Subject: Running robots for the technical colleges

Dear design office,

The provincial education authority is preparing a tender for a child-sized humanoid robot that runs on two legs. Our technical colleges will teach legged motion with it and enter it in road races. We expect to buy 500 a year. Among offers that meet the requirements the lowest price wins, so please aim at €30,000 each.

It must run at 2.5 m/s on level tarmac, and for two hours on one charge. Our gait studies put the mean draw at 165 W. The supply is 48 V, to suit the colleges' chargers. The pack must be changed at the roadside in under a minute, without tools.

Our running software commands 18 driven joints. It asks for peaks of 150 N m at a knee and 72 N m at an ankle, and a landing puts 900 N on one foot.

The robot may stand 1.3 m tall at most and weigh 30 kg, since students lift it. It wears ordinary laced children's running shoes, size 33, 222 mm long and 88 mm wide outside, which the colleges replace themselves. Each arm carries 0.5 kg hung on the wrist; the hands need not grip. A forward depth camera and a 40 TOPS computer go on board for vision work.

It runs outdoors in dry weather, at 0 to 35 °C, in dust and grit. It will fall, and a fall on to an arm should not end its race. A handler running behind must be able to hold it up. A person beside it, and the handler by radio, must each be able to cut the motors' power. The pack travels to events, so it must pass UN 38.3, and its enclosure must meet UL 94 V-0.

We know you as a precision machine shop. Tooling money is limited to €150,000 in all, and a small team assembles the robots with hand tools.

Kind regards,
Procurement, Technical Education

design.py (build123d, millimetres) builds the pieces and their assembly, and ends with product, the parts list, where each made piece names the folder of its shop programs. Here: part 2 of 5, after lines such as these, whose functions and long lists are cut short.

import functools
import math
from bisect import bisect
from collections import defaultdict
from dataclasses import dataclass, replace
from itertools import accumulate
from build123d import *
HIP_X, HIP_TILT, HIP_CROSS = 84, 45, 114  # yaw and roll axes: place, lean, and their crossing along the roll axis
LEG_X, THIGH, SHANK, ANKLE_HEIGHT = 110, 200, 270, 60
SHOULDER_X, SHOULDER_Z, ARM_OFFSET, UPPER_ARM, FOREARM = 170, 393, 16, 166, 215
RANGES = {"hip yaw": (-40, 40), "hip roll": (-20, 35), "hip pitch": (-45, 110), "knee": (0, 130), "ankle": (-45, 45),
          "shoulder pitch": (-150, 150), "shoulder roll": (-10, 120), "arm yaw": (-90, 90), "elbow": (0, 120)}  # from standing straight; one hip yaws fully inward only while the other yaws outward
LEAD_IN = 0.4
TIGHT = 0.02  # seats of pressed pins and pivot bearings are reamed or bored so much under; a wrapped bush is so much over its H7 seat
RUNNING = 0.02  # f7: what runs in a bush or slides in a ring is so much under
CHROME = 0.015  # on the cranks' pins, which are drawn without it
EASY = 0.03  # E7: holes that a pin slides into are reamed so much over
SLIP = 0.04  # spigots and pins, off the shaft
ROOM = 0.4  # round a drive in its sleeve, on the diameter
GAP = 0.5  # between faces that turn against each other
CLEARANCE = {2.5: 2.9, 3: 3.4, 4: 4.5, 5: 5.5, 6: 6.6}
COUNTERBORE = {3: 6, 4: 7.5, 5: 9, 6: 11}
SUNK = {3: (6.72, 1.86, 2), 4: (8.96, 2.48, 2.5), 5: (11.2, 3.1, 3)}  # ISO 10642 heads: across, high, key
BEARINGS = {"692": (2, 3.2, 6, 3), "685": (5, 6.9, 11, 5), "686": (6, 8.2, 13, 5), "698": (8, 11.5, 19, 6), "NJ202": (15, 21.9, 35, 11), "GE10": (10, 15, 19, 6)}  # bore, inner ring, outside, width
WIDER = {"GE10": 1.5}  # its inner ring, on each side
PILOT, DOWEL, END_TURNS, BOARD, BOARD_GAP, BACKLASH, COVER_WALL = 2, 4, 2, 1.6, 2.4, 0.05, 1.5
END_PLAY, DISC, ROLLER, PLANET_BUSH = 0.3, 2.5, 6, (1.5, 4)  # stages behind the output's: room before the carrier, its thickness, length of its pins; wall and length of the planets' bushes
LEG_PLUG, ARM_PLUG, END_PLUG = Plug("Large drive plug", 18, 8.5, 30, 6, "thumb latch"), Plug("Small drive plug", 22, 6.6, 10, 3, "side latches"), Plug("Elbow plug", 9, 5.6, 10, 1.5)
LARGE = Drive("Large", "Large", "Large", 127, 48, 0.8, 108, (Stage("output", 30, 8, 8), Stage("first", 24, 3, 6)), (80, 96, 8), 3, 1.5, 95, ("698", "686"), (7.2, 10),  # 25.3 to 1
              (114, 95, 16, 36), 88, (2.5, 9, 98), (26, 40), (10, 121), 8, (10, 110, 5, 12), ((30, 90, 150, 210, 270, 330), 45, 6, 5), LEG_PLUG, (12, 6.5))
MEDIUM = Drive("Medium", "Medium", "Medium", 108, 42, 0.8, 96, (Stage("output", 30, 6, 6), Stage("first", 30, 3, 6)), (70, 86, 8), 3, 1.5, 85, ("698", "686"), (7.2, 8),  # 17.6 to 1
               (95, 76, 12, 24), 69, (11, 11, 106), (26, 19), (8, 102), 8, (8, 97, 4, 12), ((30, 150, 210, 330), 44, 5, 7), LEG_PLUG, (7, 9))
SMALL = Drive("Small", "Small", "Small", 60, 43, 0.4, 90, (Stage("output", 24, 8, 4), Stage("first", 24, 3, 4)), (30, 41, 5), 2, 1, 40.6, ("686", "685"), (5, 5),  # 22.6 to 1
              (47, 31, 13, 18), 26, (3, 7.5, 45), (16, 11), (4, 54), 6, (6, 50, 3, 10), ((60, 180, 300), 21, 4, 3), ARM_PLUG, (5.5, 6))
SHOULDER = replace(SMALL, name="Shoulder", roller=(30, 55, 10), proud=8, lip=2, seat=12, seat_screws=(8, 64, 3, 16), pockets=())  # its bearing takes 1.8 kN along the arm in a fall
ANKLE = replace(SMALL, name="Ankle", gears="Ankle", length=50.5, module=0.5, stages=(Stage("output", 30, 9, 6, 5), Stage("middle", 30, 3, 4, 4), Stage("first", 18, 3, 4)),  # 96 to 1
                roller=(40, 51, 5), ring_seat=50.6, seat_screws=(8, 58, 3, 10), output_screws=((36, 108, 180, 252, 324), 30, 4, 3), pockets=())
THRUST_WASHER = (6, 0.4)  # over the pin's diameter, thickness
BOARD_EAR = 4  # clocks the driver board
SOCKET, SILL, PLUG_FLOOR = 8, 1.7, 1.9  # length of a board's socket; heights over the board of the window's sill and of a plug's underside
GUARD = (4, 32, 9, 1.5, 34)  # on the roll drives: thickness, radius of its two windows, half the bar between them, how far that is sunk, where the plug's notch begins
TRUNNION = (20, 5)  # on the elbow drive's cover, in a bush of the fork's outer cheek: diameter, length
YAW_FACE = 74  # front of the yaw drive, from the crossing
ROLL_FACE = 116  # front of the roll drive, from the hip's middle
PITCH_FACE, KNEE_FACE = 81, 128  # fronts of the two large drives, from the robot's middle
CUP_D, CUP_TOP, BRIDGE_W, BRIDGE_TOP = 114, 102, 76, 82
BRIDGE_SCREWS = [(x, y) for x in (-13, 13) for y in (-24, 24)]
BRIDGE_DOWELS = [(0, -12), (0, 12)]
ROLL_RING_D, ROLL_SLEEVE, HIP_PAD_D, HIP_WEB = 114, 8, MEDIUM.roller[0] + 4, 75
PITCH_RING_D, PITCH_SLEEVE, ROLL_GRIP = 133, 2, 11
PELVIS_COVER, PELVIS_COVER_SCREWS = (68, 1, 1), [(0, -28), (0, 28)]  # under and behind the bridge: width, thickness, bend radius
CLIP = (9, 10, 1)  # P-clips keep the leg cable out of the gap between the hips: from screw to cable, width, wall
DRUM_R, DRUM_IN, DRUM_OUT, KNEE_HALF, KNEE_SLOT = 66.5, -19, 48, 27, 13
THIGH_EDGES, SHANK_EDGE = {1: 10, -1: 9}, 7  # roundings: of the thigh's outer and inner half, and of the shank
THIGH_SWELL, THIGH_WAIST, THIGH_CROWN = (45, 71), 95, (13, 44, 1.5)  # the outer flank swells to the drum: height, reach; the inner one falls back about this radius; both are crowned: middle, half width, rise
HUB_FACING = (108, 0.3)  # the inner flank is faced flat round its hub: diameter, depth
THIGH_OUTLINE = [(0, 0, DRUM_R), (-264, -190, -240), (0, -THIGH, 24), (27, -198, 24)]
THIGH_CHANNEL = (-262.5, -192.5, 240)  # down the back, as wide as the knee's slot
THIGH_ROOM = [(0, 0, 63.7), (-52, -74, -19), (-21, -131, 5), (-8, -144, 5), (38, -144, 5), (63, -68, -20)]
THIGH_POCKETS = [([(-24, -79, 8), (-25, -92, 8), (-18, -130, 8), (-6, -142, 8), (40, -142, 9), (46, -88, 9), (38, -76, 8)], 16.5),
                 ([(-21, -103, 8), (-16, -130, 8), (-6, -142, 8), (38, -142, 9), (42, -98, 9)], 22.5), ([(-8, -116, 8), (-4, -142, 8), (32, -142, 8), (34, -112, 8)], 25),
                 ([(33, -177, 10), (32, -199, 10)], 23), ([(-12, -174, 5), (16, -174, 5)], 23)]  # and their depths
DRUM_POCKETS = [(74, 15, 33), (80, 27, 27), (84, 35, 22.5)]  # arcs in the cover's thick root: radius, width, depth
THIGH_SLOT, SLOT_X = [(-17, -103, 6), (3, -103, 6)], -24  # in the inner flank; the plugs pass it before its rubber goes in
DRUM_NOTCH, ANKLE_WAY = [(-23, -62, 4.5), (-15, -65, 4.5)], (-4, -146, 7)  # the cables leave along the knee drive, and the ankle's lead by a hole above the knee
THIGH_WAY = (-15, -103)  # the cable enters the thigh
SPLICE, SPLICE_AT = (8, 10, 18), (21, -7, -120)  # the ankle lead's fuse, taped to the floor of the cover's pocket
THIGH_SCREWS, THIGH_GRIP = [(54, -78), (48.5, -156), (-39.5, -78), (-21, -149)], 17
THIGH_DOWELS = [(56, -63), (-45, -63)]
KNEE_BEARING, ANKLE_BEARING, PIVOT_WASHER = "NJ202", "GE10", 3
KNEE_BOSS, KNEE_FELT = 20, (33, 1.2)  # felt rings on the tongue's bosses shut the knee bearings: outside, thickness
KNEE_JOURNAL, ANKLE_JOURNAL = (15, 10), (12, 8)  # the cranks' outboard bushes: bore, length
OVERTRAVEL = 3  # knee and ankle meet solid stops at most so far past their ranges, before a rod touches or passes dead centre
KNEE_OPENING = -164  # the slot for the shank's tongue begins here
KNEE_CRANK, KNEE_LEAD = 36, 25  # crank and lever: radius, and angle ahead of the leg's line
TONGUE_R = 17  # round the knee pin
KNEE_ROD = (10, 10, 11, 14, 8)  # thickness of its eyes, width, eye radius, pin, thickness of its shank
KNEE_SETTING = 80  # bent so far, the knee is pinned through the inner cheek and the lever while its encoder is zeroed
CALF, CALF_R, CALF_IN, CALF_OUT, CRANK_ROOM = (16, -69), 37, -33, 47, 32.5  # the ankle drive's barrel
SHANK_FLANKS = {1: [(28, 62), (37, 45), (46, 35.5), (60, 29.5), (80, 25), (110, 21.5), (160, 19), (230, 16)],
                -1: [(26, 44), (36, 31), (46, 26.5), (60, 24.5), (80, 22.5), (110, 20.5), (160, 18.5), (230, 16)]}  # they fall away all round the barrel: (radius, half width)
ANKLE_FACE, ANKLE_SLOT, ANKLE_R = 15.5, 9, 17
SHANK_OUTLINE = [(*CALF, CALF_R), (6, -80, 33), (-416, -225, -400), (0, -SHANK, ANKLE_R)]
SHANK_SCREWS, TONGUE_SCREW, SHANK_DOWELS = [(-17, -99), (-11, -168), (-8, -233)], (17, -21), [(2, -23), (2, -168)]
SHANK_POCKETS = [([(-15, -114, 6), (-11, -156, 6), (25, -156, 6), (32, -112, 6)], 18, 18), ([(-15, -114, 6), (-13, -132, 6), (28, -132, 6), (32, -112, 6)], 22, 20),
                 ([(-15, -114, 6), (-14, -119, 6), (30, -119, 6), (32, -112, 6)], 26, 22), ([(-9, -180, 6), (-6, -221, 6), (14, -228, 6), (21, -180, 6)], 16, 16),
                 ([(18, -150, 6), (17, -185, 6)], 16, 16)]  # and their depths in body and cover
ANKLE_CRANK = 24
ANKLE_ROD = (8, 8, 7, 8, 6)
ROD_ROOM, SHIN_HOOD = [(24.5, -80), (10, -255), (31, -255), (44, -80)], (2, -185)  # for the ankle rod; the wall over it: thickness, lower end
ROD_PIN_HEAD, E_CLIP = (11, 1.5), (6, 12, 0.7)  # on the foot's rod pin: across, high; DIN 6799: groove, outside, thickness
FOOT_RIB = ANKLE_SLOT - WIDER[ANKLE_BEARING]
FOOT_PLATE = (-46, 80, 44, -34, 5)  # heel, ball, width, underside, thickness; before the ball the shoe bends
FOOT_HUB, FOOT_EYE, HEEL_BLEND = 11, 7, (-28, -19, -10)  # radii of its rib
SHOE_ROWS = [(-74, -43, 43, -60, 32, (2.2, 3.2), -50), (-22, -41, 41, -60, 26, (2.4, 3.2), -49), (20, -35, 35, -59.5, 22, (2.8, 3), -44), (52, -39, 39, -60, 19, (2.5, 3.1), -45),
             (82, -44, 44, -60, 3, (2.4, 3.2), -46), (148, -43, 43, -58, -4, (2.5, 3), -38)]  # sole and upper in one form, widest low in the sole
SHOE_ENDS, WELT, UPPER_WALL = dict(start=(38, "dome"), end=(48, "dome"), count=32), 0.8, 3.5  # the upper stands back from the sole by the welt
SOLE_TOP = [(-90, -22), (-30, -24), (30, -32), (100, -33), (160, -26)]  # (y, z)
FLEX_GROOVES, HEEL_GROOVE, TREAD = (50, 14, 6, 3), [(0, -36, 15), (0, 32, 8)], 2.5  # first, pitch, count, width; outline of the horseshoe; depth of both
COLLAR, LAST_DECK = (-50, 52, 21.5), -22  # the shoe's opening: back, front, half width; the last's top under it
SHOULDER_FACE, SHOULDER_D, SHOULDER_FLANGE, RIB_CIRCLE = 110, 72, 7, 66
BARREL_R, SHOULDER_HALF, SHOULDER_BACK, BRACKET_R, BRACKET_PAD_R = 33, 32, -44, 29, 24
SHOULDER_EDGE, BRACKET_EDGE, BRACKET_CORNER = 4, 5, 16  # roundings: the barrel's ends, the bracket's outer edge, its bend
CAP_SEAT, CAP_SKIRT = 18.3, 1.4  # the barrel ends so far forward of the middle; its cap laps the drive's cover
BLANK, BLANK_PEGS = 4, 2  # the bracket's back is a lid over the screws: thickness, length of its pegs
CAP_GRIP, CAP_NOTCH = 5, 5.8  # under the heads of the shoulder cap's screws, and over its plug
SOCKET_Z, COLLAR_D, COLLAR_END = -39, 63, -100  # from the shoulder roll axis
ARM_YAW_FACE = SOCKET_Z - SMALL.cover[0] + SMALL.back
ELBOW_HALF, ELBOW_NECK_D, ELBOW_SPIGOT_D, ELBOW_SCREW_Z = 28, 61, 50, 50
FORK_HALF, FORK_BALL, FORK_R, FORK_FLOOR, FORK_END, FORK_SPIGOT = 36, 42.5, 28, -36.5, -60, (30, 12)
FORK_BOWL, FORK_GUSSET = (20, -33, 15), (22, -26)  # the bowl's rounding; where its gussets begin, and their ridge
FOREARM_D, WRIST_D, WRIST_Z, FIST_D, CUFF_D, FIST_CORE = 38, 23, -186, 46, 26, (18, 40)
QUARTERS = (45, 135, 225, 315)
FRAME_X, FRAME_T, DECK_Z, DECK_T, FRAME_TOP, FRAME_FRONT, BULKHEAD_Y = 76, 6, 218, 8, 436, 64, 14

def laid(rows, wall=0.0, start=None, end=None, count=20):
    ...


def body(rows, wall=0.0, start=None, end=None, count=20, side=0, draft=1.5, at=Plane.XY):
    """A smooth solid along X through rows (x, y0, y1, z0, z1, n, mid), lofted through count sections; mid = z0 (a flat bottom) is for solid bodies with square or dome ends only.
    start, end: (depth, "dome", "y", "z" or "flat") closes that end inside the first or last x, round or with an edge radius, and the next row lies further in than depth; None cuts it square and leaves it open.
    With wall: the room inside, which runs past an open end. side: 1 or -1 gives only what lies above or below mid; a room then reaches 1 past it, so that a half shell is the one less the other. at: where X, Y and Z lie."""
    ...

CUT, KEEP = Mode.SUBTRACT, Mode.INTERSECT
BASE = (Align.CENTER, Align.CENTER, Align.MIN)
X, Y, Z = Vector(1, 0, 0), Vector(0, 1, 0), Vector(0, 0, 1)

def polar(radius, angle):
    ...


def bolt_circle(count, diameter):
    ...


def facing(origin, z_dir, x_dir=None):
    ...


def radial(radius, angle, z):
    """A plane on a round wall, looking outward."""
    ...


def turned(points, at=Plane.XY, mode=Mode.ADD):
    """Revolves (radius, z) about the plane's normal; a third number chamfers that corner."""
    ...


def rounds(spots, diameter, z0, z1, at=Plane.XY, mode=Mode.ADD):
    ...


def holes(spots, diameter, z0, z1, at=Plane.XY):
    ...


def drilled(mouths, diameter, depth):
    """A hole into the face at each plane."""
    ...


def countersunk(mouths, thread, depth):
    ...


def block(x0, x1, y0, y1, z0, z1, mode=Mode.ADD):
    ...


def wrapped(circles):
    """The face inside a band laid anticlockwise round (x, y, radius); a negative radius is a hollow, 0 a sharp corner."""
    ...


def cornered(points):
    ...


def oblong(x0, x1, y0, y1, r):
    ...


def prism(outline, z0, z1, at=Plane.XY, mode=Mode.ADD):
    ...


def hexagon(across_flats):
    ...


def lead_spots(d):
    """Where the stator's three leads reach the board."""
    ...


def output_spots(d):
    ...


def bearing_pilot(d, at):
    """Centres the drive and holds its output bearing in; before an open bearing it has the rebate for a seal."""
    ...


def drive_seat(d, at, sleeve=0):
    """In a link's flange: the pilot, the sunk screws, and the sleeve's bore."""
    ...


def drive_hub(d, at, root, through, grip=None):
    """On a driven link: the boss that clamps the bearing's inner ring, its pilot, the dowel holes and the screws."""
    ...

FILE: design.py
def make_stator(d):
    """Frameless: a slotted stack with a coil on each tooth."""
    outside, bore, _, slots = d.stator
    yoke = outside / 2 - max(1.2, (outside - bore) / 9)
    coil = math.pi * bore / slots - 1
    with BuildPart() as part:
        turned([(bore / 2, d.stack_back), (outside / 2, d.stack_back), (outside / 2, d.stack_front, 0.2), (bore / 2, d.stack_front)])
        with Locations((0, 0, d.stack_back - END_TURNS)), PolarLocations((bore / 2 + yoke) / 2, slots):
            Box(yoke - bore / 2 - 0.6, coil, d.stator[2] + 2 * END_TURNS, align=BASE)
    return part.part


def make_sleeve(bore, outside, z0, z1):
    """Bearing rings, bushes and magnet rings."""
    with BuildPart() as part:
        turned([(bore / 2, z0, 0.2), (outside / 2, z0, 0.2), (outside / 2, z1, 0.2), (bore / 2, z1, 0.2)])
    return part.part


def make_magnet_ring(d):
    return make_sleeve(d.drum, d.stator[1] - 1, d.stack_back, d.stack_front)


def make_roller_ring(d, outer):
    bore, outside, _ = d.roller
    race = (bore + outside) / 2
    return make_sleeve(*((race + 0.1, outside) if outer else (bore, race)), d.roller_back, d.proud)


def make_bearing_ring(number, outer):
    (bore, ring, outside, width), more = BEARINGS[number], WIDER.get(number, 0)
    return make_sleeve(ring + 0.1, outside, 0, width) if outer else make_sleeve(bore, ring, -more, width + more)


def make_needle_bearing(d):
    return make_sleeve(d.pin + SLIP, d.pin + 4, 0, d.stages[0].face)


def make_planet_bush(pin):
    """It stands out on both sides of its planet, and keeps the teeth off carrier and wall."""
    wall, length = PLANET_BUSH
    return make_sleeve(pin + EASY, pin + 2 * wall, -length / 2, length / 2)


def make_roller(diameter):
    with BuildPart() as part:
        turned([(0, 0), (diameter / 2, 0, 0.2), (diameter / 2, ROLLER, 0.2), (0, ROLLER)])
    return part.part


def make_washer(bore, outside, thickness):
    with BuildPart() as part:
        turned([(bore / 2, 0), (outside / 2, 0), (outside / 2, thickness), (bore / 2, thickness)])
    return part.part


def make_thrust_washer(d):
    return make_washer(d.pin + 0.1, d.pin + THRUST_WASHER[0], THRUST_WASHER[1])


def make_dowel(diameter, length):
    lead = min(diameter, length, 4.8) / 6
    with BuildPart() as part:
        turned([(0, 0), (diameter / 2, 0, lead), (diameter / 2, length, lead), (0, length)])
    return part.part


def socket_holes(d, place):
    holes([(d.post_row, way * d.socket / 3) for way in (-1, 1)], d.post, 0, BOARD, place)


def make_driver_board(d):
    with BuildPart() as part:
        rounds([(0, 0)], d.board - 0.2, 0, BOARD)
        rounds([(-d.board / 2, 0)], BOARD_EAR - 0.1, 0, BOARD)
        socket_holes(d, Pos(d.window[1] + 1, 0, 0))
        holes(lead_spots(d), {"Small": 1.1, "Medium": 1.9, "Large": 2.6}[d.family], 0, BOARD)
    return part.part


def make_guard():
    thick, window, bar, sunk, notch = GUARD
    with BuildPart() as part:
        turned([(0, 0), (MEDIUM.outside / 2, 0), (MEDIUM.outside / 2, thick, 0.2), (0, thick)])
        with BuildSketch() as windows:
            Ellipse(window + 4, window - 5)
            Rectangle(3 * window, 2 * bar, mode=CUT)
            fillet(windows.vertices(), 3.2)
        extrude(amount=thick, mode=CUT)
        with BuildSketch(Plane.XY.offset(thick)):
            Ellipse(window - 1, window - 7)
        extrude(amount=-sunk, mode=CUT)
        prism(oblong(notch, MEDIUM.outside, -MEDIUM.window[0] / 2, MEDIUM.window[0] / 2, 3.5), 0, thick, mode=CUT)
        holes(bolt_circle(*MEDIUM.cover_screws), CLEARANCE[3], 0, thick)
        holes(bolt_circle(*MEDIUM.cover_screws), 8, thick / 2, thick)  # notches in the rim for the screws' heads
    return part.part


def socket_name(d):
    return f"{'Small' if d.family == 'Small' else 'Large'} drive socket"


def plug_noses(d, mode):
    for y0, y1 in ((0.8 - d.socket / 2, -1.5), (-0.5, d.socket / 2 - 0.8)):
        block(3, SOCKET, y0, y1, PLUG_FLOOR, d.socket_height - 0.8, mode)


def make_drive_socket(d):
    """Power and bus, keyed by the wall between its two mouths."""
    with BuildPart() as part:
        block(0, SOCKET, -d.socket / 2, d.socket / 2, 0, d.socket_height)
        plug_noses(d, CUT)
    return part.part


def make_drive_plug(d):
    """Its hood clamps the cable that comes and the one that goes on. The elbow's takes one cable; the housing's bore keeps it in, and it is pulled with the drive out."""
    end, half, top = SOCKET + d.plug.length, d.socket / 2, PLUG_FLOOR + d.plug.height
    with BuildPart() as part:
        prism(oblong(-half, half, PLUG_FLOOR, top, 1.5), SOCKET, end, SIDE)
        plug_noses(d, Mode.ADD)
        if d.plug is LEG_PLUG:  # the thumb presses the latch's key and draws the plug by the rib behind it
            prism(cornered([(SOCKET + 1, top), (end - 3, top), (end - 3, top + 1.5)]), -5, 5, FRONT)
            block(end - 2, end, 2 - half, half - 2, top, top + 2.5)
        if d.plug is ARM_PLUG:  # its two keys stand outside the drive's rim
            block(end - 7, end - 1, -half - 1, half + 1, PLUG_FLOOR + 1.5, top - 1.5)
    return part.part


def make_cable_clip():
    """The origin is under its screw; the cable runs along y."""
    reach, width, wall = CLIP
    r = LEG_CABLE / 2 + wall
    with BuildPart() as part:
        block(-reach, 4, -width / 2, width / 2, 0, 2 * wall)
        rounds([(-reach, r)], 2 * r, -width / 2, width / 2, FRONT)
        holes([(-reach, r)], LEG_CABLE, -width / 2, width / 2, FRONT)
        holes([(0, 0)], CLEARANCE[3], 0, 2 * wall)
    return part.part


def make_grommet(hole, bore, length):
    """Slit, laid round the cable and squeezed into its hole from z = 0."""
    with BuildPart() as part:
        turned([(bore / 2, -length), (hole / 2 + 0.2, -length, 0.7), (hole / 2 + 0.2, 0), (hole / 2 + 1.5, 0), (hole / 2 + 1.5, 1.5, 0.7), (bore / 2, 1.5)])
    return part.part


def make_leg_grommet():
    """Slit; it fills the slot that the plugs went through, and grips the cable at the end of the hip's loop."""
    slot = THIGH_SLOT
    with BuildPart() as part:
        prism(wrapped(slot), -1.5, 1.5, SIDE)
        for way in (-1, 1):
            prism(wrapped([(y, z, r + 1) for y, z, r in slot]), way * 1.5, way * 3, SIDE)
        holes([THIGH_WAY], LEG_CABLE, -3, 3, SIDE)
    return part.part


def make_seam_grommet():
    """Its groove takes the edges of both torso shells."""
    with BuildPart() as part:
        turned([(ARM_CABLE / 2, -3.5), (5.5, -3.5, 0.7), (5.5, -2.3), (3.5, -2.3), (3.5, 2.3), (5.5, 2.3), (5.5, 3.5, 0.7), (ARM_CABLE / 2, 3.5)])
    return part.part


HEADS = {"Cap screw": ("ISO4762", {3: (5.5, 3, 2.5), 4: (7, 4, 3), 5: (8.5, 5, 4), 6: (10, 6, 5)}),
         "Button screw": ("ISO7380", {3: (5.7, 1.65, 2), 4: (7.6, 2.2, 2.5), 5: (9.5, 2.75, 3), 6: (10.5, 3.3, 4)}), "Countersunk screw": ("ISO10642", SUNK)}  # across, high, key


def make_screw(kind, thread, length):
    across, high, key = HEADS[kind][1][thread]
    crown = [(across / 2, high)] if kind == "Cap screw" else [(across / 2, 0.25 * high), (0.4 * across, 0.65 * high), (0.23 * across, high)]
    with BuildPart() as part:
        if kind == "Countersunk screw":
            turned([(0, -length), (thread / 2, -length), (thread / 2, -high), (across / 2, 0), (0, 0)])
            prism(hexagon(key), -0.7 * high, 0, mode=CUT)
        else:
            turned([(0, -length), (thread / 2, -length), (thread / 2, 0), (across / 2, 0), *crown, (0, high)])
            prism(hexagon(key), 0.45 * high, high, mode=CUT)
    return part.part


# ---------------------------------------------------------------- pelvis and hips
def yaw_drive_plane(x):
    """In the pelvis and the yaw bracket, whose z is the yaw axis and whose -y runs back along the roll axis."""
    return facing((x, 0, YAW_FACE), -Z, Y)


ROLL_IN_YAW_BRACKET = facing((0, HIP_CROSS - ROLL_FACE, 0), Y, Z)
ROLL_IN_ROLL_BRACKET = facing((0, 0, ROLL_FACE), -Z, X)
PITCH_IN_ROLL_BRACKET = facing((PITCH_FACE - HIP_X, 0, 0), X, -Z)


def make_pelvis():
    """Two cups for the yaw drives, and the bridge that the waist post stands on."""
    under, blend = YAW_FACE - MEDIUM.seat, 12
    with BuildPart() as part:
        with BuildSketch(Plane.XY.offset(under)) as plan:
            Rectangle(2 * HIP_X, BRIDGE_W)
            with Locations((-HIP_X, 0), (HIP_X, 0)):
                Circle(CUP_D / 2)
            fillet([v for v in plan.vertices() if abs(abs(v.Y) - BRIDGE_W / 2) < 0.01], blend)
        extrude(amount=BRIDGE_TOP - under)
        rounds([(-HIP_X, 0), (HIP_X, 0)], CUP_D, under, CUP_TOP)
        for x in (-HIP_X, HIP_X):
            drive_seat(MEDIUM, yaw_drive_plane(x), CUP_TOP - YAW_FACE)
        holes(BRIDGE_SCREWS, CLEARANCE[6], under, BRIDGE_TOP)
        holes(BRIDGE_SCREWS, COUNTERBORE[6], under, BRIDGE_TOP - 9)
        holes(BRIDGE_DOWELS, 6 - TIGHT, BRIDGE_TOP - 9, BRIDGE_TOP)
        holes(PELVIS_COVER_SCREWS, 3, under, under + 8)
    return part.part


def make_pelvis_cover():
    """A bent sheet over the bridge's screws; z = 0 is its underside."""
    width, thick, bend = PELVIS_COVER
    half, top = BRIDGE_W / 2, thick + BRIDGE_TOP - YAW_FACE + MEDIUM.seat
    angle = lambda r, more: wrapped([(-half, thick + bend, r), (half + more, thick + bend - r, 0), (half + more, top + more, 0), (-half - r, top + more, 0)])
    with BuildPart() as part:
        prism(angle(bend + thick, 0) - angle(bend, 1), -width / 2, width / 2, SIDE)
        holes(PELVIS_COVER_SCREWS, CLEARANCE[3], 0, thick)
    return part.part


def make_yaw_bracket():
    """A pad on the yaw output, and the ring that holds the roll drive."""
    top, pad = YAW_FACE - MEDIUM.seat - 1, YAW_FACE - MEDIUM.nose - MEDIUM.output_screws[3]
    with BuildPart() as part:
        prism(wrapped([(0, 0, ROLL_RING_D / 2), (top - LEAD_IN, -HIP_WEB / 2, LEAD_IN), (top - LEAD_IN, HIP_WEB / 2, LEAD_IN)]), -ROLL_SLEEVE, MEDIUM.seat, ROLL_IN_YAW_BRACKET)
        rounds([(0, 0)], HIP_PAD_D, pad, top)
        drive_seat(MEDIUM, ROLL_IN_YAW_BRACKET, ROLL_SLEEVE)
        drive_hub(MEDIUM, yaw_drive_plane(0), MEDIUM.seat + 1, 0)
    return part.part


def make_roll_bracket():
    """A post on the roll output (along z), and the ring that holds the hip pitch drive."""
    top, foot = ROLL_FACE - MEDIUM.seat - 1, ROLL_FACE - MEDIUM.nose - ROLL_GRIP
    with BuildPart() as part:
        prism(wrapped([(0, 0, PITCH_RING_D / 2), (2 - top, HIP_WEB / 2, 2), (2 - top, -HIP_WEB / 2, 2)]), -PITCH_SLEEVE, LARGE.seat, PITCH_IN_ROLL_BRACKET)
        rounds([(0, 0)], HIP_PAD_D, foot, top)
        drive_seat(LARGE, PITCH_IN_ROLL_BRACKET, PITCH_SLEEVE)
        drive_hub(MEDIUM, ROLL_IN_ROLL_BRACKET, MEDIUM.seat + 1, 0, ROLL_GRIP)
    return part.part


# ---------------------------------------------------------------- right leg; the left one's halves are mirrored
SIDE, FRONT = Plane.YZ, Plane.XZ
PITCH_IN_THIGH = facing((PITCH_FACE - LEG_X, 0, 0), X, Z)
KNEE_DRIVE = facing((KNEE_FACE - LEG_X, 0, 0), -X, -Z)
ANKLE_DRIVE = facing((ANKLE_FACE, *CALF), -X, Z)
KNEE_LEVER = polar(KNEE_CRANK, 90 - KNEE_LEAD)


def handed(right, side):
    with BuildPart() as part:
        add(right if side > 0 else right.mirror(Plane.YZ))
    return part.part


def border(faces):
    edges = [e for f in faces for e in f.edges()]
    return [e for e in edges if sum(e.is_same(other) for other in edges) == 1]


def flank_edges(part, way):
    """The edges between a link's flank, which looks along x, and its rim."""
    return border([f for f in part.faces() if f.normal_at().X * way > 0.3])


def pivot_seat(number, z, start, way):
    """A bearing's seat in a cheek, open toward the slot, and the hole for the pin's head."""
    _, ring, outside, width = BEARINGS[number]
    r, hole = (outside - TIGHT) / 2, (ring + GAP) / 2
    turned([(0, 0), (r + LEAD_IN, 0), (r, LEAD_IN), (r, width), (hole, width), (hole, 40), (0, 40)], facing((way * start, 0, z), X * way), CUT)


def bush_seat(sizes, at, spare=1):
    r, depth = sizes[0] / 2 + 1, sizes[1] + spare
    turned([(0, 0), (r + LEAD_IN, 0), (r, LEAD_IN), (r, depth), (0, depth)], at, CUT)


def dowel_seats(spots, way, pressed):
    """Both dowels are pressed into a link's body. Its cover has a hole for the first, and for the second a slot that looks at the first and only clocks it."""
    holes(spots if pressed else spots[:1], 4 - TIGHT * pressed, 0, way * 7, SIDE)
    if not pressed:
        first, second = map(Vector, spots)
        ends = [second + (first - second).normalized() * reach for reach in (-1.5, 1.5)]
        prism(wrapped([(end.X, end.Y, (4 + EASY) / 2) for end in ends]), 0, way * 7, SIDE, CUT)


def thigh_flank(way, y, z):
    """How far the outer (1) or inner (-1) flank stands from the leg's middle plane."""
    (swell, reach), (middle, half, rise), r = THIGH_SWELL, THIGH_CROWN, math.hypot(y, z)
    near_hip = math.exp(-(r / THIGH_WAIST) ** 8)
    crown = rise * (1 - 2 * ((y - middle) / half) ** 2) * (1 - near_hip)
    return KNEE_HALF + crown + (swell * math.exp(-(r / reach) ** 3) if way > 0 else -(KNEE_HALF + DRUM_IN - HUB_FACING[1]) * near_hip)


def thigh_outside(way):
    flank = Face.make_surface_from_array_of_points([[(way * thigh_flank(way, y, z), y, z) for y in range(-72, 73, 6)] for z in range(-228, 73, 6)], tol=0.02)
    prism(wrapped(THIGH_OUTLINE), 0, way * 80, SIDE)
    add(Solid.extrude(flank, X * -way * 90), mode=KEEP)
    fillet(flank_edges(BuildPart._get_context(), way), THIGH_EDGES[way])


def thigh_inside(way, depth):
    """What both halves of a thigh have: the rod's room, pockets, the knee's slot and bearing, and dowels."""
    prism(wrapped(THIGH_ROOM), 0, way * depth, SIDE, CUT)
    for pocket, deep in THIGH_POCKETS:
        prism(wrapped(pocket), 0, way * deep, SIDE, CUT)
    block(0, way * KNEE_SLOT, -60, 70, KNEE_OPENING, -THIGH - 40, CUT)
    holes([THIGH_CHANNEL[:2]], 2 * THIGH_CHANNEL[2], 0, way * KNEE_SLOT, SIDE)
    y, z = polar(KNEE_CRANK, 90 - KNEE_LEAD + OVERTRAVEL)
    prism(wrapped([(43, KNEE_OPENING - 6, 0), (39, KNEE_OPENING + 6, 4), (y, z - THIGH, KNEE_ROD[2]), (0, -THIGH, TONGUE_R)]), 0, way * KNEE_SLOT, SIDE, CUT)  # the lever's stop
    block(0, way * (KNEE_ROD[4] / 2 + 1), 1, 43, KNEE_OPENING, KNEE_OPENING + 20, CUT)  # the wall above the knee passes the rod, but no finger
    pivot_seat(KNEE_BEARING, -THIGH, KNEE_SLOT, way)
    dowel_seats(THIGH_DOWELS, way, pressed=way < 0)


@functools.cache
def make_thigh_body(side=1):
    """The inner half, on the hip pitch output. Below the roll bracket's ring it swells gently inward."""
    if side < 0:
        return handed(make_thigh_body(), side)
    floor, pad = DRUM_IN + 3, -KNEE_ROD[0] / 2 - GAP
    with BuildPart() as part:
        thigh_outside(-1)
        holes([(0, 0)], HUB_FACING[0], DRUM_IN, -DRUM_OUT, SIDE)
        thigh_inside(-1, 12)
        holes([(0, 0)], 2 * (DRUM_R - 6.5), floor, 0, SIDE)
        turned([(0, floor), (KNEE_CRANK + 8, floor), (KNEE_CRANK + 8, pad), (0, pad)], SIDE)  # its rim keeps the rod on its crank pin
        drive_hub(LARGE, PITCH_IN_THIGH, floor - PITCH_IN_THIGH.origin.X, 0)
        holes([(0, 0)], 2 * (KNEE_CRANK + 3), LARGE.nose + LARGE.output_screws[3], 30, PITCH_IN_THIGH)
        rounds([(0, 0)], KNEE_JOURNAL[0] + 9, DRUM_IN - 1, pad, SIDE)
        bush_seat(KNEE_JOURNAL, facing((pad, 0, 0), -X))
        holes(THIGH_SCREWS, CLEARANCE[4], -DRUM_OUT, 0, SIDE)
        holes(THIGH_SCREWS, COUNTERBORE[4], -DRUM_OUT, -THIGH_GRIP, SIDE)
        prism(wrapped(THIGH_SLOT), -DRUM_OUT, 0, SIDE, CUT)
        prism(wrapped([(y, z, r + 1.5) for y, z, r in THIGH_SLOT]), -DRUM_OUT, SLOT_X - 1.5, SIDE, CUT)
        holes([polar(KNEE_CRANK, 90 - KNEE_LEAD - KNEE_SETTING)], 5, -DRUM_OUT, 0, SIDE.shift_origin((0, 0, -THIGH)))
    return part.part


@functools.cache
def make_thigh_cover(side=1):
    """The outer half: a drum round the knee drive that sweeps in toward the knee."""
    if side < 0:
        return handed(make_thigh_cover(), side)
    with BuildPart() as part:
        thigh_outside(1)
        block(DRUM_OUT, 90, -80, 80, -80, 80, CUT)
        thigh_inside(1, KNEE_DRIVE.origin.X - LARGE.seat)
        for radius, width, depth in DRUM_POCKETS:
            with BuildSketch(SIDE):
                SlotArc(Edge.make_three_point_arc(*[polar(radius, -85 + way * (31 - width / 2.5)) for way in (-1, 0, 1)]), width)
            extrude(amount=depth, mode=CUT)
        drive_seat(LARGE, KNEE_DRIVE, DRUM_OUT)
        holes(THIGH_SCREWS, 4, 0, 11, SIDE)
        prism(wrapped(DRUM_NOTCH), 0, DRUM_OUT, SIDE, CUT)  # open to the drive's bore, so that the cables are laid in with their plugs on
        holes([ANKLE_WAY[:2]], ANKLE_WAY[2], 0, DRUM_OUT, SIDE)  # this lead's plug is crimped on afterwards
    return part.part


def make_splice():
    with BuildPart() as part:
        Box(*SPLICE)
        fillet(part.edges().filter_by(Axis.Z), 2)
    return part.part


def crank_pin(foot, diameter, height, blend):
    """A pin cut from the solid, with a fillet at its root. For its dry bush it is hard chromed (900 HV) and lapped to f7, Ra 0.2."""
    # Lapped, since no grinding wheel passes between pin and journal
    (x, _, face), r, end = foot, diameter / 2, foot[2] + height
    with BuildSketch(facing((x, 0, 0), -Y, X)) as half:
        Polygon((0, face - 1), (r + blend + 0.1, face - 1), (r + blend + 0.1, face), (r, face), (r, end - LEAD_IN), (r - LEAD_IN, end), (0, end), align=None)
        fillet(half.vertices().sort_by_distance((r, face))[0], blend)
    revolve(half.sketch, Axis((x, 0, 0), Z))


KNEE_CRANK_FACE = KNEE_DRIVE.origin.X - KNEE_ROD[0] / 2 - GAP
KNEE_CRANK_PINS = [((KNEE_CRANK, 0, KNEE_CRANK_FACE), KNEE_ROD[3] - RUNNING - 2 * CHROME, GAP + KNEE_ROD[0], GAP), ((0, 0, KNEE_CRANK_FACE), KNEE_JOURNAL[0] - RUNNING - 2 * CHROME, 2 * GAP + KNEE_ROD[0] + KNEE_JOURNAL[1], 1)]


def make_knee_crank():
    """Steel, with its pin on +x: at the peak torque the rod pulls 4.2 kN in mid-range and 9.9 kN at the ends. Its journal runs in the thigh body's bush, which takes two thirds of that.
    A 900 N stance puts 21 to 26 MPa on the rod's bushes."""
    face, rim = KNEE_CRANK_FACE, KNEE_CRANK + 8
    with BuildPart() as part:
        prism(wrapped([(KNEE_CRANK, 0, 7.8), (26, 17, 7), (17, 16, 6), (0, 0, 12), (17, -16, 6), (26, -17, 7)]), LARGE.nose, face)
        rounds([(0, 0)], 2 * rim, LARGE.nose, LARGE.nose + 2)
        prism(wrapped([(0, 0, LARGE.orbit() + LARGE.pin / 2 + 1.4), (26, -17, 7), (26, 17, 7)]), LARGE.nose, LARGE.nose + LARGE.output_screws[3])
        drive_hub(LARGE, Plane.XY, LARGE.nose, face)
        for pin in KNEE_CRANK_PINS:
            crank_pin(*pin)
    return part.part


def make_rod(length, sizes):
    """Two eyes for wrapped bushes, along x."""
    across, width, eye, pin, thick = sizes
    blend = 20
    run = math.sqrt((eye + blend) ** 2 - (width / 2 + blend) ** 2) + 0.5
    with BuildPart() as part:
        prism(wrapped([(0, 0, eye), (run, -width / 2 - blend, -blend), (length - run, -width / 2 - blend, -blend),
                       (length, 0, eye), (length - run, width / 2 + blend, -blend), (run, width / 2 + blend, -blend)]), -thick / 2, thick / 2)
        rounds([(0, 0), (length, 0)], 2 * eye, -across / 2, across / 2)
        holes([(0, 0), (length, 0)], pin + 2, -across / 2, across / 2)
    return part.part


def make_bush(pin, length):
    """ISO 3547, with the bore that it has in an H7 seat."""
    return make_sleeve(pin + EASY, pin + 2 + TIGHT, -length / 2, length / 2)


KNEE_ROD_PIN = (KNEE_ROD[3] - RUNNING, 20.5)  # hardened and ground to f7, bonded and shut in between the shank's halves
ANKLE_ROD_PIN = (ANKLE_ROD[3] - RUNNING, ANKLE_ROD[3] + 0.03, FOOT_RIB - ANKLE_ROD[0] / 2 - GAP)  # its journal; diameter and length of its press fit
CLIP_GROOVE = (2 * FOOT_RIB + 0.1, 2 * FOOT_RIB + 0.15 + E_CLIP[2])  # from under its head
ANKLE_ROD_LENGTH = math.hypot(CALF[0], SHANK + CALF[1])


def make_ankle_rod_pin():
    """Hardened and ground. It slides through the rod's bush and is pressed into the first cheek only; its head and an E-clip keep it in."""
    (journal, seat, grip), (across, high), (z0, z1) = ANKLE_ROD_PIN, ROD_PIN_HEAD, CLIP_GROOVE
    with BuildPart() as part:
        turned([(0, -high), (across / 2, -high, 0.3), (across / 2, 0), (seat / 2, 0), (seat / 2, grip), (journal / 2, grip), (journal / 2, z1 + 1.5, LEAD_IN), (0, z1 + 1.5)])
        turned([(E_CLIP[0] / 2, z0), (seat, z0), (seat, z1), (E_CLIP[0] / 2, z1)], mode=CUT)
    return part.part


def make_e_clip():
    """Open toward +x."""
    groove, outside, thick = E_CLIP
    with BuildPart() as part:
        add(make_washer(groove, outside, thick))
        block(0, outside, -0.44 * groove, 0.44 * groove, 0, thick, CUT)
    return part.part


def shank_half(way):
    """The tapered link, its tongue with the knee's lever, the ankle rod's room and the ankle's cheek."""
    flank, barrel = SHANK_FLANKS[way], facing((0, *CALF), X * way, Z)
    prism(wrapped(SHANK_OUTLINE), 0, way * 70, SIDE)
    with BuildLine() as section:
        Spline(*flank)
        Polyline(flank[-1], (flank[-1][0], -1), (0, -1), (0, flank[0][1]), flank[0])
    with BuildSketch(facing(barrel.origin, -barrel.y_dir, Z)) as half:
        add(Face(section.wire()))
    revolve(half.sketch, Axis(barrel.origin, X), mode=KEEP)
    fillet(flank_edges(BuildPart._get_context(), way), SHANK_EDGE)
    block(CALF_OUT if way > 0 else CALF_IN, way * 70, -80, 80, -150, 0, CUT)
    tongue = [(*KNEE_LEVER, KNEE_ROD[2]), (0, 0, TONGUE_R), (12, -52, 16), (24, -52, 16), (42, -18, -16)]
    prism(wrapped(tongue), 0, way * (KNEE_SLOT - 1), SIDE)
    rounds([(0, 0)], KNEE_BOSS, 0, way * KNEE_SLOT, SIDE)
    clevis = [(-40, 50, 0), (-40, -11, 0), (-13.5, -7, 4), (0, 0, -9.5), (13.5, -7, 4), (50, -11, 0), (50, 50, 0)]  # leaves the knee pin a solid hub to clamp
    prism(wrapped(clevis), 0, way * (KNEE_ROD[0] / 2 + GAP), SIDE, CUT)
    holes([(0, 0)], BEARINGS[KNEE_BEARING][0], 0, way * KNEE_SLOT, SIDE)
    holes([KNEE_LEVER], KNEE_ROD[3], 0, way * (KNEE_ROD_PIN[1] / 2 + 0.6), SIDE)
    holes([KNEE_LEVER], 5, 0, way * KNEE_SLOT, SIDE)  # the pin is captive; a drift gets at it here
    (wall, end), half, ((y0, z0), (y1, z1)) = SHIN_HOOD, ANKLE_ROD[4] / 2 + 1, ROD_ROOM[2:]
    prism(wrapped([(y1 + wall, z1, 0), (ROD_ROOM[0][0], z1, 0), (ROD_ROOM[0][0], end - 12, 0), (33, end - 4, -4), (y0 + wall + (y1 - y0) * (end - z0) / (z1 - z0), end, 0)]), 0, way * (half + wall), SIDE)
    prism(cornered(ROD_ROOM), 0, way * half, SIDE, CUT)
    for pocket, outer, inner in SHANK_POCKETS:
        prism(wrapped(pocket), 0, outer if way > 0 else -inner, SIDE, CUT)
    swing, ankle = RANGES["ankle"][1] + OVERTRAVEL, SIDE.shift_origin((0, 0, -SHANK))
    heel = Vector(HEEL_BLEND[:2]).rotate(Axis.Z, -swing)
    for room in ([(50, -30, 0), (50, 30, 0), (*polar(ANKLE_CRANK, swing), FOOT_EYE), (0, 0, FOOT_HUB)], [(0, 0, FOOT_HUB), (heel.X, heel.Y, HEEL_BLEND[2]), (-60, 0, 0), (-60, -30, 0), (50, -30, 0)]):
        prism(wrapped(room), 0, way * ANKLE_SLOT, ankle, CUT)
    r = E_CLIP[1] / 2 + GAP  # the rod pin's head and clip pass the cheeks
    prism(wrapped([(50, -30, 0), (50, 30, 0), (*polar(ANKLE_CRANK, swing), r), (0, 0, r + 0.1 - ANKLE_CRANK), (*polar(ANKLE_CRANK, -swing), r)]), 0, way * (ANKLE_SLOT + 1.5), ankle, CUT)
    holes([(0, 0)], 2 * FOOT_HUB + 7, 0, way * ANKLE_SLOT, ankle)
    pivot_seat(ANKLE_BEARING, -SHANK, ANKLE_SLOT, way)
    dowel_seats(SHANK_DOWELS, way, pressed=way > 0)


@functools.cache
def make_shank_body(side=1):
    """The outer half, with the barrel round the ankle drive."""
    if side < 0:
        return handed(make_shank_body(), side)
    with BuildPart() as part:
        shank_half(1)
        holes([CALF], 2 * CRANK_ROOM, 0, ANKLE_FACE - ANKLE.seat, SIDE)
        drive_seat(ANKLE, ANKLE_DRIVE, CALF_OUT)
        holes(SHANK_SCREWS, 3, 0, 11, SIDE)
        holes([TONGUE_SCREW], 3, 0, KNEE_SLOT, SIDE)
    return part.part


@functools.cache
def make_shank_cover(side=1):
    """The inner half, with the barrel's round end over the crank, and the seat of the crank's bush."""
    if side < 0:
        return handed(make_shank_cover(), side)
    with BuildPart() as part:
        shank_half(-1)
        holes([CALF], 2 * CRANK_ROOM, 0, -24, SIDE)
        holes([CALF], 2 * (CRANK_ROOM - 3), 0, CALF_IN + 3, SIDE)
        rounds([CALF], 20, 0, CALF_IN + 3, SIDE)
        bush_seat(ANKLE_JOURNAL, facing((0, *CALF), -X))
        holes(SHANK_SCREWS + [TONGUE_SCREW], CLEARANCE[3], 0, CALF_IN, SIDE)
        holes(SHANK_SCREWS, COUNTERBORE[3], -12, CALF_IN, SIDE)
        holes([TONGUE_SCREW], COUNTERBORE[3], -8.5, CALF_IN, SIDE)
    return part.part


def pivot_grip(number, slot):
    """Half the length over both bearings."""
    return slot + BEARINGS[number][3] + WIDER.get(number, 0)


def make_pivot_pin(number, slot, thread):
    """Its head bears on one inner ring; a washer and a screw on the other."""
    (bore, ring, _, _), half = BEARINGS[number], pivot_grip(number, slot)
    r, head = (bore - RUNNING) / 2, ring / 2
    with BuildPart() as part:
        turned([(0, -half - 2.5), (head, -half - 2.5, LEAD_IN), (head, -half), (r, -half), (r, half - 0.2, LEAD_IN), (0, half - 0.2)])
        holes([(0, 0)], thread, half - 13, half)
    return part.part


def make_pivot_washer(number, thread):
    """Countersunk, so that the screw stays inside the cheek."""
    r, hole, head = BEARINGS[number][1] / 2, CLEARANCE[thread] / 2, SUNK[thread][0] / 2
    with BuildPart() as part:
        turned([(hole, 0), (r, 0, 0.2), (r, PIVOT_WASHER, 0.2), (head, PIVOT_WASHER), (hole, PIVOT_WASHER - head + hole)])
    return part.part


ANKLE_CRANK_FACE = ANKLE_FACE - ANKLE_ROD[0] / 2 - GAP
ANKLE_CRANK_PINS = [((ANKLE_CRANK, 0, ANKLE_CRANK_FACE), ANKLE_ROD[3] - RUNNING - 2 * CHROME, ANKLE_ROD[0] + 2, GAP), ((0, 0, ANKLE_CRANK_FACE), ANKLE_JOURNAL[0] - RUNNING - 2 * CHROME, ANKLE_FACE - ANKLE_CRANK_FACE + ANKLE_JOURNAL[1], GAP)]


def make_ankle_crank():
    """Its pin carries the rod; its journal runs in the shank cover's bush, which spares the drive's thin bearing most of the rod's 3 to 4 kN."""
    face = ANKLE_CRANK_FACE
    with BuildPart() as part:
        prism(wrapped([(0, 0, ANKLE.roller[0] / 2 + 2), (ANKLE_CRANK, 0, ANKLE_ROD[2])]), ANKLE.seat + 1, face)
        drive_hub(ANKLE, Plane.XY, ANKLE.seat + 1, face)
        for pin in ANKLE_CRANK_PINS:
            crank_pin(*pin)
    return part.part


def make_foot():
    """A narrow plate, with a rib that carries the ankle pin and the rod's clevis"""
    heel, toe, width, under, thick = FOOT_PLATE
    top, rib = under + thick, FOOT_RIB
    with BuildPart() as part:
        prism(oblong(-width / 2, width / 2, heel, toe, 16), under, top)
        prism(wrapped([HEEL_BLEND, (-30, top, 0), (-30, under, 0), (62, under, 0), (62, top, 0), (60, top + 26, -26), (ANKLE_CRANK, 0, FOOT_EYE), (0, 0, FOOT_HUB)]), -rib, rib, SIDE)
        prism(oblong(-ANKLE_ROD[0] / 2 - GAP, ANKLE_ROD[0] / 2 + GAP, 6.5, 60, 3.2), -9, 20, mode=CUT)
        holes([(0, 0)], BEARINGS[ANKLE_BEARING][0], -ANKLE_SLOT, ANKLE_SLOT, SIDE)
        holes([(ANKLE_CRANK, 0)], ANKLE_ROD[3], -rib, rib, SIDE)
    return part.part


ALONG_SHOE = Plane((0, 0, 0), x_dir=(0, 1, 0), z_dir=(0, 0, 1))

@functools.cache
def shoe_body(wall=0.0):
    return body(SHOE_ROWS, wall, at=ALONG_SHOE, **SHOE_ENDS)


def over_sole():
    (y0, _), (y1, _) = SOLE_TOP[0], SOLE_TOP[-1]
    return Face(Wire([Edge.make_spline(SOLE_TOP), *Wire.make_polygon([SOLE_TOP[-1], (y1, 60), (y0, 60), SOLE_TOP[0]], close=False).edges()]))


def make_shoe_sole():
    """A waisted cup, flared at the heel and sprung at the toe. Flex grooves under the forefoot, a horseshoe groove under the heel."""
    (first, pitch, count, width), rows = FLEX_GROOVES, laid(SHOE_ROWS, **{**SHOE_ENDS, "count": 200})
    with BuildPart() as part:
        add(shoe_body())
        prism(over_sole(), -60, 60, SIDE, CUT)
        add(shoe_body(UPPER_WALL).split(Plane.XY.offset(FOOT_PLATE[3])), mode=CUT)
        for y in range(first, first + pitch * count, pitch):
            block(-50, 50, y, y + width, -70, next(row[3] for row in rows if row[0] > y) + TREAD, CUT)
        prism(wrapped(HEEL_GROOVE) - wrapped([(x, y + 9 * (y > 0), r - 4) for x, y, r in HEEL_GROOVE]), -70, TREAD + 1 - ANKLE_HEIGHT, mode=CUT)
    return part.part


def make_shoe_upper():
    back, front, half = COLLAR
    with BuildPart() as part:
        add(shoe_body(WELT))
        prism(oblong(-15, 15, 0, 28, 9), -3, 3, facing((0, 56, 5), (0, -1, 0.8), X))  # tongue
        prism(oblong(-9, 9, 0, 30, 7), -2.5, 2.5, facing((0, -57, 4), (0, -1, -0.1), X))  # heel tab
        rounds([(70, 8), (79, 3), (88, -1)], 5, -17, 17, SIDE)  # laces
        add(shoe_body(UPPER_WALL), mode=CUT)
        prism(over_sole(), -60, 60, SIDE, KEEP)
        prism(oblong(-half, half, back, front, 13), LAST_DECK, 40, mode=CUT)
        holes([(-14, 32)], 64, -50, 50, SIDE)  # the collar dips at the ankle
        prism(cornered([(front - 10, 3), (front + 7, 21), (front - 10, 21)]), 1 - half, half - 1, SIDE, CUT)  # and opens toward the tongue
    return part.part


@functools.cache
def last_forms():
    (heel, toe, width, under, thick), front = FOOT_PLATE, COLLAR[1]
    plate = Solid.extrude(Plane.XY.offset(under - 1) * oblong(-width / 2, width / 2, heel, toe, 16), Z * (thick + 1))
    rib = Solid.extrude(SIDE.offset(-FOOT_RIB) * cornered([(-31, under), (63, under), (63, under + thick), (front + 1, LAST_DECK + 1), (-31, LAST_DECK + 1)]), X * 2 * FOOT_RIB)
    shank = Solid.extrude(SIDE.offset(-50) * cornered([(heel + 1, LAST_DECK), (front, LAST_DECK), (front + 2, 30), (heel - 1, 30)]), X * 100)
    return shoe_body(UPPER_WALL), [plate, rib], [shank]


def make_foot_last():
    """Firm polyurethane foam, bonded over the foot's plate: it fills the shoe's heel and toe, and gives the laces an instep"""
    with BuildPart() as part:
        add(make_shell(last_forms()))
        block(-60, 60, -90, 170, -70, FOOT_PLATE[3], CUT)
    return part.part


# ---------------------------------------------------------------- right arm
SHOULDER_PITCH_DRIVE = facing((SHOULDER_FACE - SHOULDER_X, 0, 0), X, Y)
SHOULDER_ROLL_DRIVE = facing((0, SMALL.seat - SHOULDER_HALF, 0), -Y, X)
ARM_YAW_DRIVE = facing((ARM_OFFSET, 0, ARM_YAW_FACE), -Z, X)
ELBOW_DRIVE = facing((SMALL.seat - ELBOW_HALF, 0, 0), -X, Z)
ELBOW_WAY = facing((27, 0, 27.5), (1, 0, -math.sqrt(3)))
ARM_WAY, ARM_WAY_Z = 14, 54  # the elbow's plug passes it
COLLAR_WEB, COLLAR_HUB, COLLAR_NOTCH = 3.7, 23.5, (5, 9)  # under its screws; radius round its seal; width and length of the notch at its back
ELBOW_SCREWS = (0, 120, 240)
FLANGE_NOTCH = ARM_WAY_Z + ARM_WAY / 2 - ELBOW_SCREW_Z + 6
SHOULDER_REACH = SHOULDER_FACE - FRAME_X - FRAME_T


def make_shoulder_sleeve():
    """Goes round the shoulder pitch drive's bearing, and clamps it on the housing."""
    with BuildPart() as part:
        turned([(0, 0), (SHOULDER_D / 2, 0, LEAD_IN), (SHOULDER_D / 2, SHOULDER.seat, LEAD_IN), (0, SHOULDER.seat)])
        drive_seat(SHOULDER, Plane.XY)
    return part.part


def bracket_outside():
    """An angle from the pitch output round to the back of the shoulder, rounded all along its outer edge."""
    inner = SHOULDER_PITCH_DRIVE.origin.X + SHOULDER.seat + 1
    pad, front, r, half, bend = inner + 6, -SHOULDER_HALF - 1, BRACKET_R, BRACKET_PAD_R, BRACKET_CORNER
    with BuildPart() as part:
        prism(wrapped([(0, 0, r), (-36, half + 55, -55), (inner, half, 0), (inner, -half, 0), (-36, -half - 55, -55)]), -half, -SHOULDER_BACK, FRONT)
        prism(wrapped([(0, 0, half), (SHOULDER_BACK, half, 0), (SHOULDER_BACK, -half, 0)]) + cornered([(SHOULDER_BACK, -2 * r), (front, -2 * r), (front, 2 * r), (SHOULDER_BACK, 2 * r)]), inner, r, SIDE, KEEP)
        block(pad, 2 * r, front, r, -2 * r, 2 * r, CUT)
        fillet(part.edges().filter_by(Axis.Z).sort_by_distance((inner, SHOULDER_BACK, 0))[0], bend)
        skin = [f for f in part.faces() if abs(f.normal_at().Z) < 0.01 and f.normal_at().dot(X + Y) < -0.9 and abs(f.center().Z) < 0.01]
        fillet(border(skin), BRACKET_EDGE)
    return part.part


def make_shoulder_bracket():
    """It is screwed to the pitch output, and holds the roll output."""
    with BuildPart() as part:
        add(bracket_outside())
        block(-60, 60, SHOULDER_BACK - 1, SHOULDER_BACK + BLANK, -40, 40, CUT)
        drive_hub(SHOULDER, SHOULDER_PITCH_DRIVE, SHOULDER.seat + 1, SHOULDER.seat + 7)
        drive_hub(SMALL, SHOULDER_ROLL_DRIVE, SMALL.seat + 1, 30)
    return part.part


def make_shoulder_blank():
    """The bracket's rounded back. Its pegs find the counterbores of the roll output's screws, and tape holds it; it peels off."""
    seat = SHOULDER_ROLL_DRIVE.origin.Y - SHOULDER_BACK - BLANK
    with BuildPart() as part:
        add(bracket_outside())
        block(-60, 60, SHOULDER_BACK - 1, SHOULDER_BACK + BLANK, -40, 40, KEEP)
        rounds(output_spots(SMALL), COUNTERBORE[4] - 0.2, seat - BLANK_PEGS, seat, SHOULDER_ROLL_DRIVE)
    return part.part


def shoulder_section(angle):
    """Across the roll axis, at this angle round the yaw drive's seat: the barrel, that seat's chord, and the swell over its outer side."""
    r = SHOULDER_HALF + GAP
    chord, y = polar(r, angle)
    barrel, swell = BARREL_R - SHOULDER_EDGE * (1 - math.sqrt(1 - (y / (SHOULDER_HALF + 0.1)) ** 8)), (chord / r) ** 1.5
    outline = [(0, 0, barrel), (ARM_OFFSET - chord, SOCKET_Z - 1, 0), (ARM_OFFSET + chord, SOCKET_Z - 1, 0), ((ARM_OFFSET + 2) * swell, -swell, barrel - 3 * swell)]
    return (FRONT.offset(-y) * wrapped(outline)).outer_wire()


@functools.cache
def make_shoulder(side=1):
    """The top of the upper arm: a barrel round the roll drive, rounded outward over the yaw drive."""
    if side < 0:
        return handed(make_shoulder(), side)
    half, under = SHOULDER_HALF, facing((ARM_OFFSET, 0, SOCKET_Z), -Z, X)
    sweep_angle = math.degrees(math.asin(half / (half + GAP)))
    with BuildPart() as part:
        add(Solid.make_loft([shoulder_section(sweep_angle * k / 12) for k in range(-12, 13)]))
        block(-60, 60, -60, 60, SOCKET_Z - 5, SOCKET_Z, CUT)
        drive_seat(SMALL, SHOULDER_ROLL_DRIVE, 70)
        prism(wrapped([(0, 0, BARREL_R + 0.3), (60, 0, 0), (60, 50, 0), (-60, 50, 0), (-60, -45, 0), (-10, -45, 0), (-7, -BARREL_R - 0.3, 0)]), -CAP_SEAT, -half - 1, FRONT, CUT)
        holes([(0, 0)], 48.5, SMALL.cover[0] - SMALL.cover[1] - ROOM, 0, under)  # room for the yaw drive's cover
        prism(wrapped([(22, -9, 5), (22, 9, 5)]), -30, 0, under, CUT)
        holes(bolt_circle(*SMALL.cover_screws), 3, -11, 0, under)
        prism(oblong(-50, 2, -9, 9, 3.2), SOCKET_Z, SOCKET_Z + 6, mode=CUT)  # way to the yaw drive's plugs
    return part.part


def make_shoulder_cap():
    """Closes the barrel's front. It lies on the rim of the roll drive's cover (z = 0) and shares its screws"""
    skirt = SMALL.outside / 2 + 0.2
    with BuildPart() as part:
        with BuildSketch(Plane.XZ):
            add(wrapped([(0, -CAP_SKIRT, 0), (BARREL_R, -CAP_SKIRT, 0), (BARREL_R - 12, -0.5, 12), (0, 11.5, 0)]))
            add(cornered([(0, -2), (skirt, -2), (skirt, 0), (24.2, 0), (23, 4.5), (23, 9.5), (0, 9.5)]), mode=CUT)
        revolve()
        holes(bolt_circle(*SMALL.cover_screws), CLEARANCE[3], 0, CAP_GRIP)
        holes(bolt_circle(*SMALL.cover_screws), COUNTERBORE[3], CAP_GRIP, 12)
        block(20, 40, -7, 7, -2, CAP_NOTCH, CUT)  # the plug's notch
    return part.part


def make_arm_collar():
    """The bright ring under the yaw drive: four long screws draw it and the drive up to the shoulder. Its back is on +x."""
    end, r, skirt = ARM_YAW_FACE - COLLAR_END, COLLAR_D / 2, (SMALL.outside + ROOM) / 2
    with BuildPart() as part:
        turned([(0, 0), (skirt, 0), (skirt, -2), (r, -2), (r, end), (skirt, end), (skirt, COLLAR_WEB), (COLLAR_HUB, COLLAR_WEB), (COLLAR_HUB, SMALL.seat), (0, SMALL.seat)])
        bearing_pilot(SMALL, Plane.XY)
        holes(bolt_circle(*SMALL.cover_screws), CLEARANCE[3], 0, COLLAR_WEB)
        prism(oblong(skirt - 2.5, r + 5, -COLLAR_NOTCH[0] / 2, COLLAR_NOTCH[0] / 2, 2.2), -2, COLLAR_NOTCH[1] - 2, mode=CUT)
    return part.part


def make_elbow_flange():
    """On the arm yaw output; the elbow housing slides over it"""
    screws, r = ARM_YAW_FACE + UPPER_ARM - ELBOW_SCREW_Z, (ELBOW_SPIGOT_D - SLIP) / 2
    with BuildPart() as part:
        turned([(0, SMALL.seat + 1), (r, SMALL.seat + 1, LEAD_IN), (r, screws + 6, 0.8), (r - 5, screws + 6), (r - 5, SMALL.seat + 6), (0, SMALL.seat + 6)])
        drive_hub(SMALL, Plane.XY, SMALL.seat + 1, SMALL.seat + 6)
        drilled([radial(r, angle, screws) for angle in ELBOW_SCREWS], 4, 7)
        block(-r - 1, 0, -ARM_WAY / 2, ARM_WAY / 2, screws + 6 - FLANGE_NOTCH, screws + 6, CUT)  # open to the end, so that the housing slides on with the elbow's lead in its hole
    return part.part


def elbow_screws():
    return [radial(ELBOW_NECK_D / 2 - 1, angle, ELBOW_SCREW_Z) for angle in ELBOW_SCREWS]


def make_elbow_housing():
    """A barrel round the elbow drive, blended into a hollow neck."""
    top, neck = UPPER_ARM + COLLAR_END - 1, ELBOW_NECK_D / 2
    with BuildPart() as part:
        rounds([(0, 0)], 2 * BARREL_R, -60, 60, facing((0, 0, 0), X, -Z))
        turned([(0, 0), (neck - 3, 0), (neck, top), (0, top)])
        fillet([e for e in part.edges() if e.geom_type == GeomType.BSPLINE], 6)
        for way in (-1, 1):
            prism(wrapped([(0, 0, BARREL_R + 7), (-50, -40, 0), (50, -40, 0)]), way * ELBOW_HALF, way * 70, SIDE, CUT)
        drive_seat(SMALL, ELBOW_DRIVE, 70)
        barrel = (SMALL.outside + ROOM) / 2
        turned([(0, 0), (barrel + LEAD_IN, 0), (barrel, -LEAD_IN), (0, -LEAD_IN)], SIDE.offset(ELBOW_HALF), CUT)
        bore = ELBOW_SPIGOT_D / 2
        turned([(0, top), (bore + LEAD_IN, top), (bore, top - LEAD_IN), (bore, ELBOW_SCREW_Z - 6), (bore - 5, ELBOW_SCREW_Z - 6), (bore - 5, 20), (0, 20)], mode=CUT)
        drilled([ELBOW_WAY], 9, 24)  # an open groove for the cable: the drive slides in and out plugged
        countersunk(elbow_screws(), 4, 6)
        drilled([radial(neck, 180, ARM_WAY_Z)], ARM_WAY, 8)  # the cable comes in on the inner side
    return part.part


def make_fork_half(driven):
    """A cheek of the forearm's fork, with half of the spigot; the inner one sits on the elbow's output, the outer one on its trunnion."""
    way, (spigot, length), end = -1 if driven else 1, FORK_SPIGOT, FOREARM_D / 2
    with BuildPart() as part:
        revolve(FRONT * (wrapped([(0, 0, FORK_BALL), (-FORK_BOWL[0], *FORK_BOWL[1:]), (-end, FORK_END, 0), (end, FORK_END, 0), FORK_BOWL]) & cornered([(0, -70), (-way * 50, -70), (-way * 50, 50), (0, 50)])), Axis.Z)
        prism(wrapped([(0, 0, FORK_R), (-end - 1, FORK_END, 0), (end + 1, FORK_END, 0)]), 0, way * FORK_HALF, SIDE, KEEP)
        turned([(0, FORK_END), ((spigot - SLIP) / 2, FORK_END), ((spigot - SLIP) / 2, FORK_END - length, LEAD_IN), (0, FORK_END - length)])
        block(0, -way * 50, -50, 50, -90, 50, CUT)
        for ridge, reach in ((FORK_FLOOR, FORK_GUSSET[0]), (FORK_GUSSET[1], ELBOW_HALF + 1)):
            prism(cornered([(0, ridge), (35, ridge - 21), (35, 50), (-35, 50), (-35, ridge - 21)]), 0, way * reach, SIDE, CUT)
        holes([(0, 0)], 2 * (BARREL_R + 1), 0, way * (ELBOW_HALF + 1), SIDE)
        drilled([radial(spigot / 2, angle, FORK_END - length / 2) for angle in QUARTERS], 3, 8)
        if driven:
            drive_hub(SMALL, ELBOW_DRIVE, SMALL.seat + 1, 20)
        else:
            bush_seat(TRUNNION, SIDE.offset(ELBOW_HALF + 1), GAP)
    return part.part


def forearm_screws():
    return [radial(FOREARM_D / 2 - 0.3, angle, FORK_END - FORK_SPIGOT[1] / 2) for angle in QUARTERS]


def make_forearm():
    (spigot, length), top = FORK_SPIGOT, FOREARM_D / 2
    with BuildPart() as part:
        turned([(spigot / 2, FORK_END, LEAD_IN), (top, FORK_END), (top, FORK_END - length), (WRIST_D / 2, WRIST_Z), (0, WRIST_Z), (0, WRIST_Z + 16), (9, WRIST_Z + 16),
                (9, FORK_END - 62), (12.5, FORK_END - 62), (spigot / 2, FORK_END - length - 2)])
        holes([(0, 0)], 8, WRIST_Z, WRIST_Z + 16)  # M8, for the fist's stud
        countersunk(forearm_screws(), 3, 5)
    return part.part
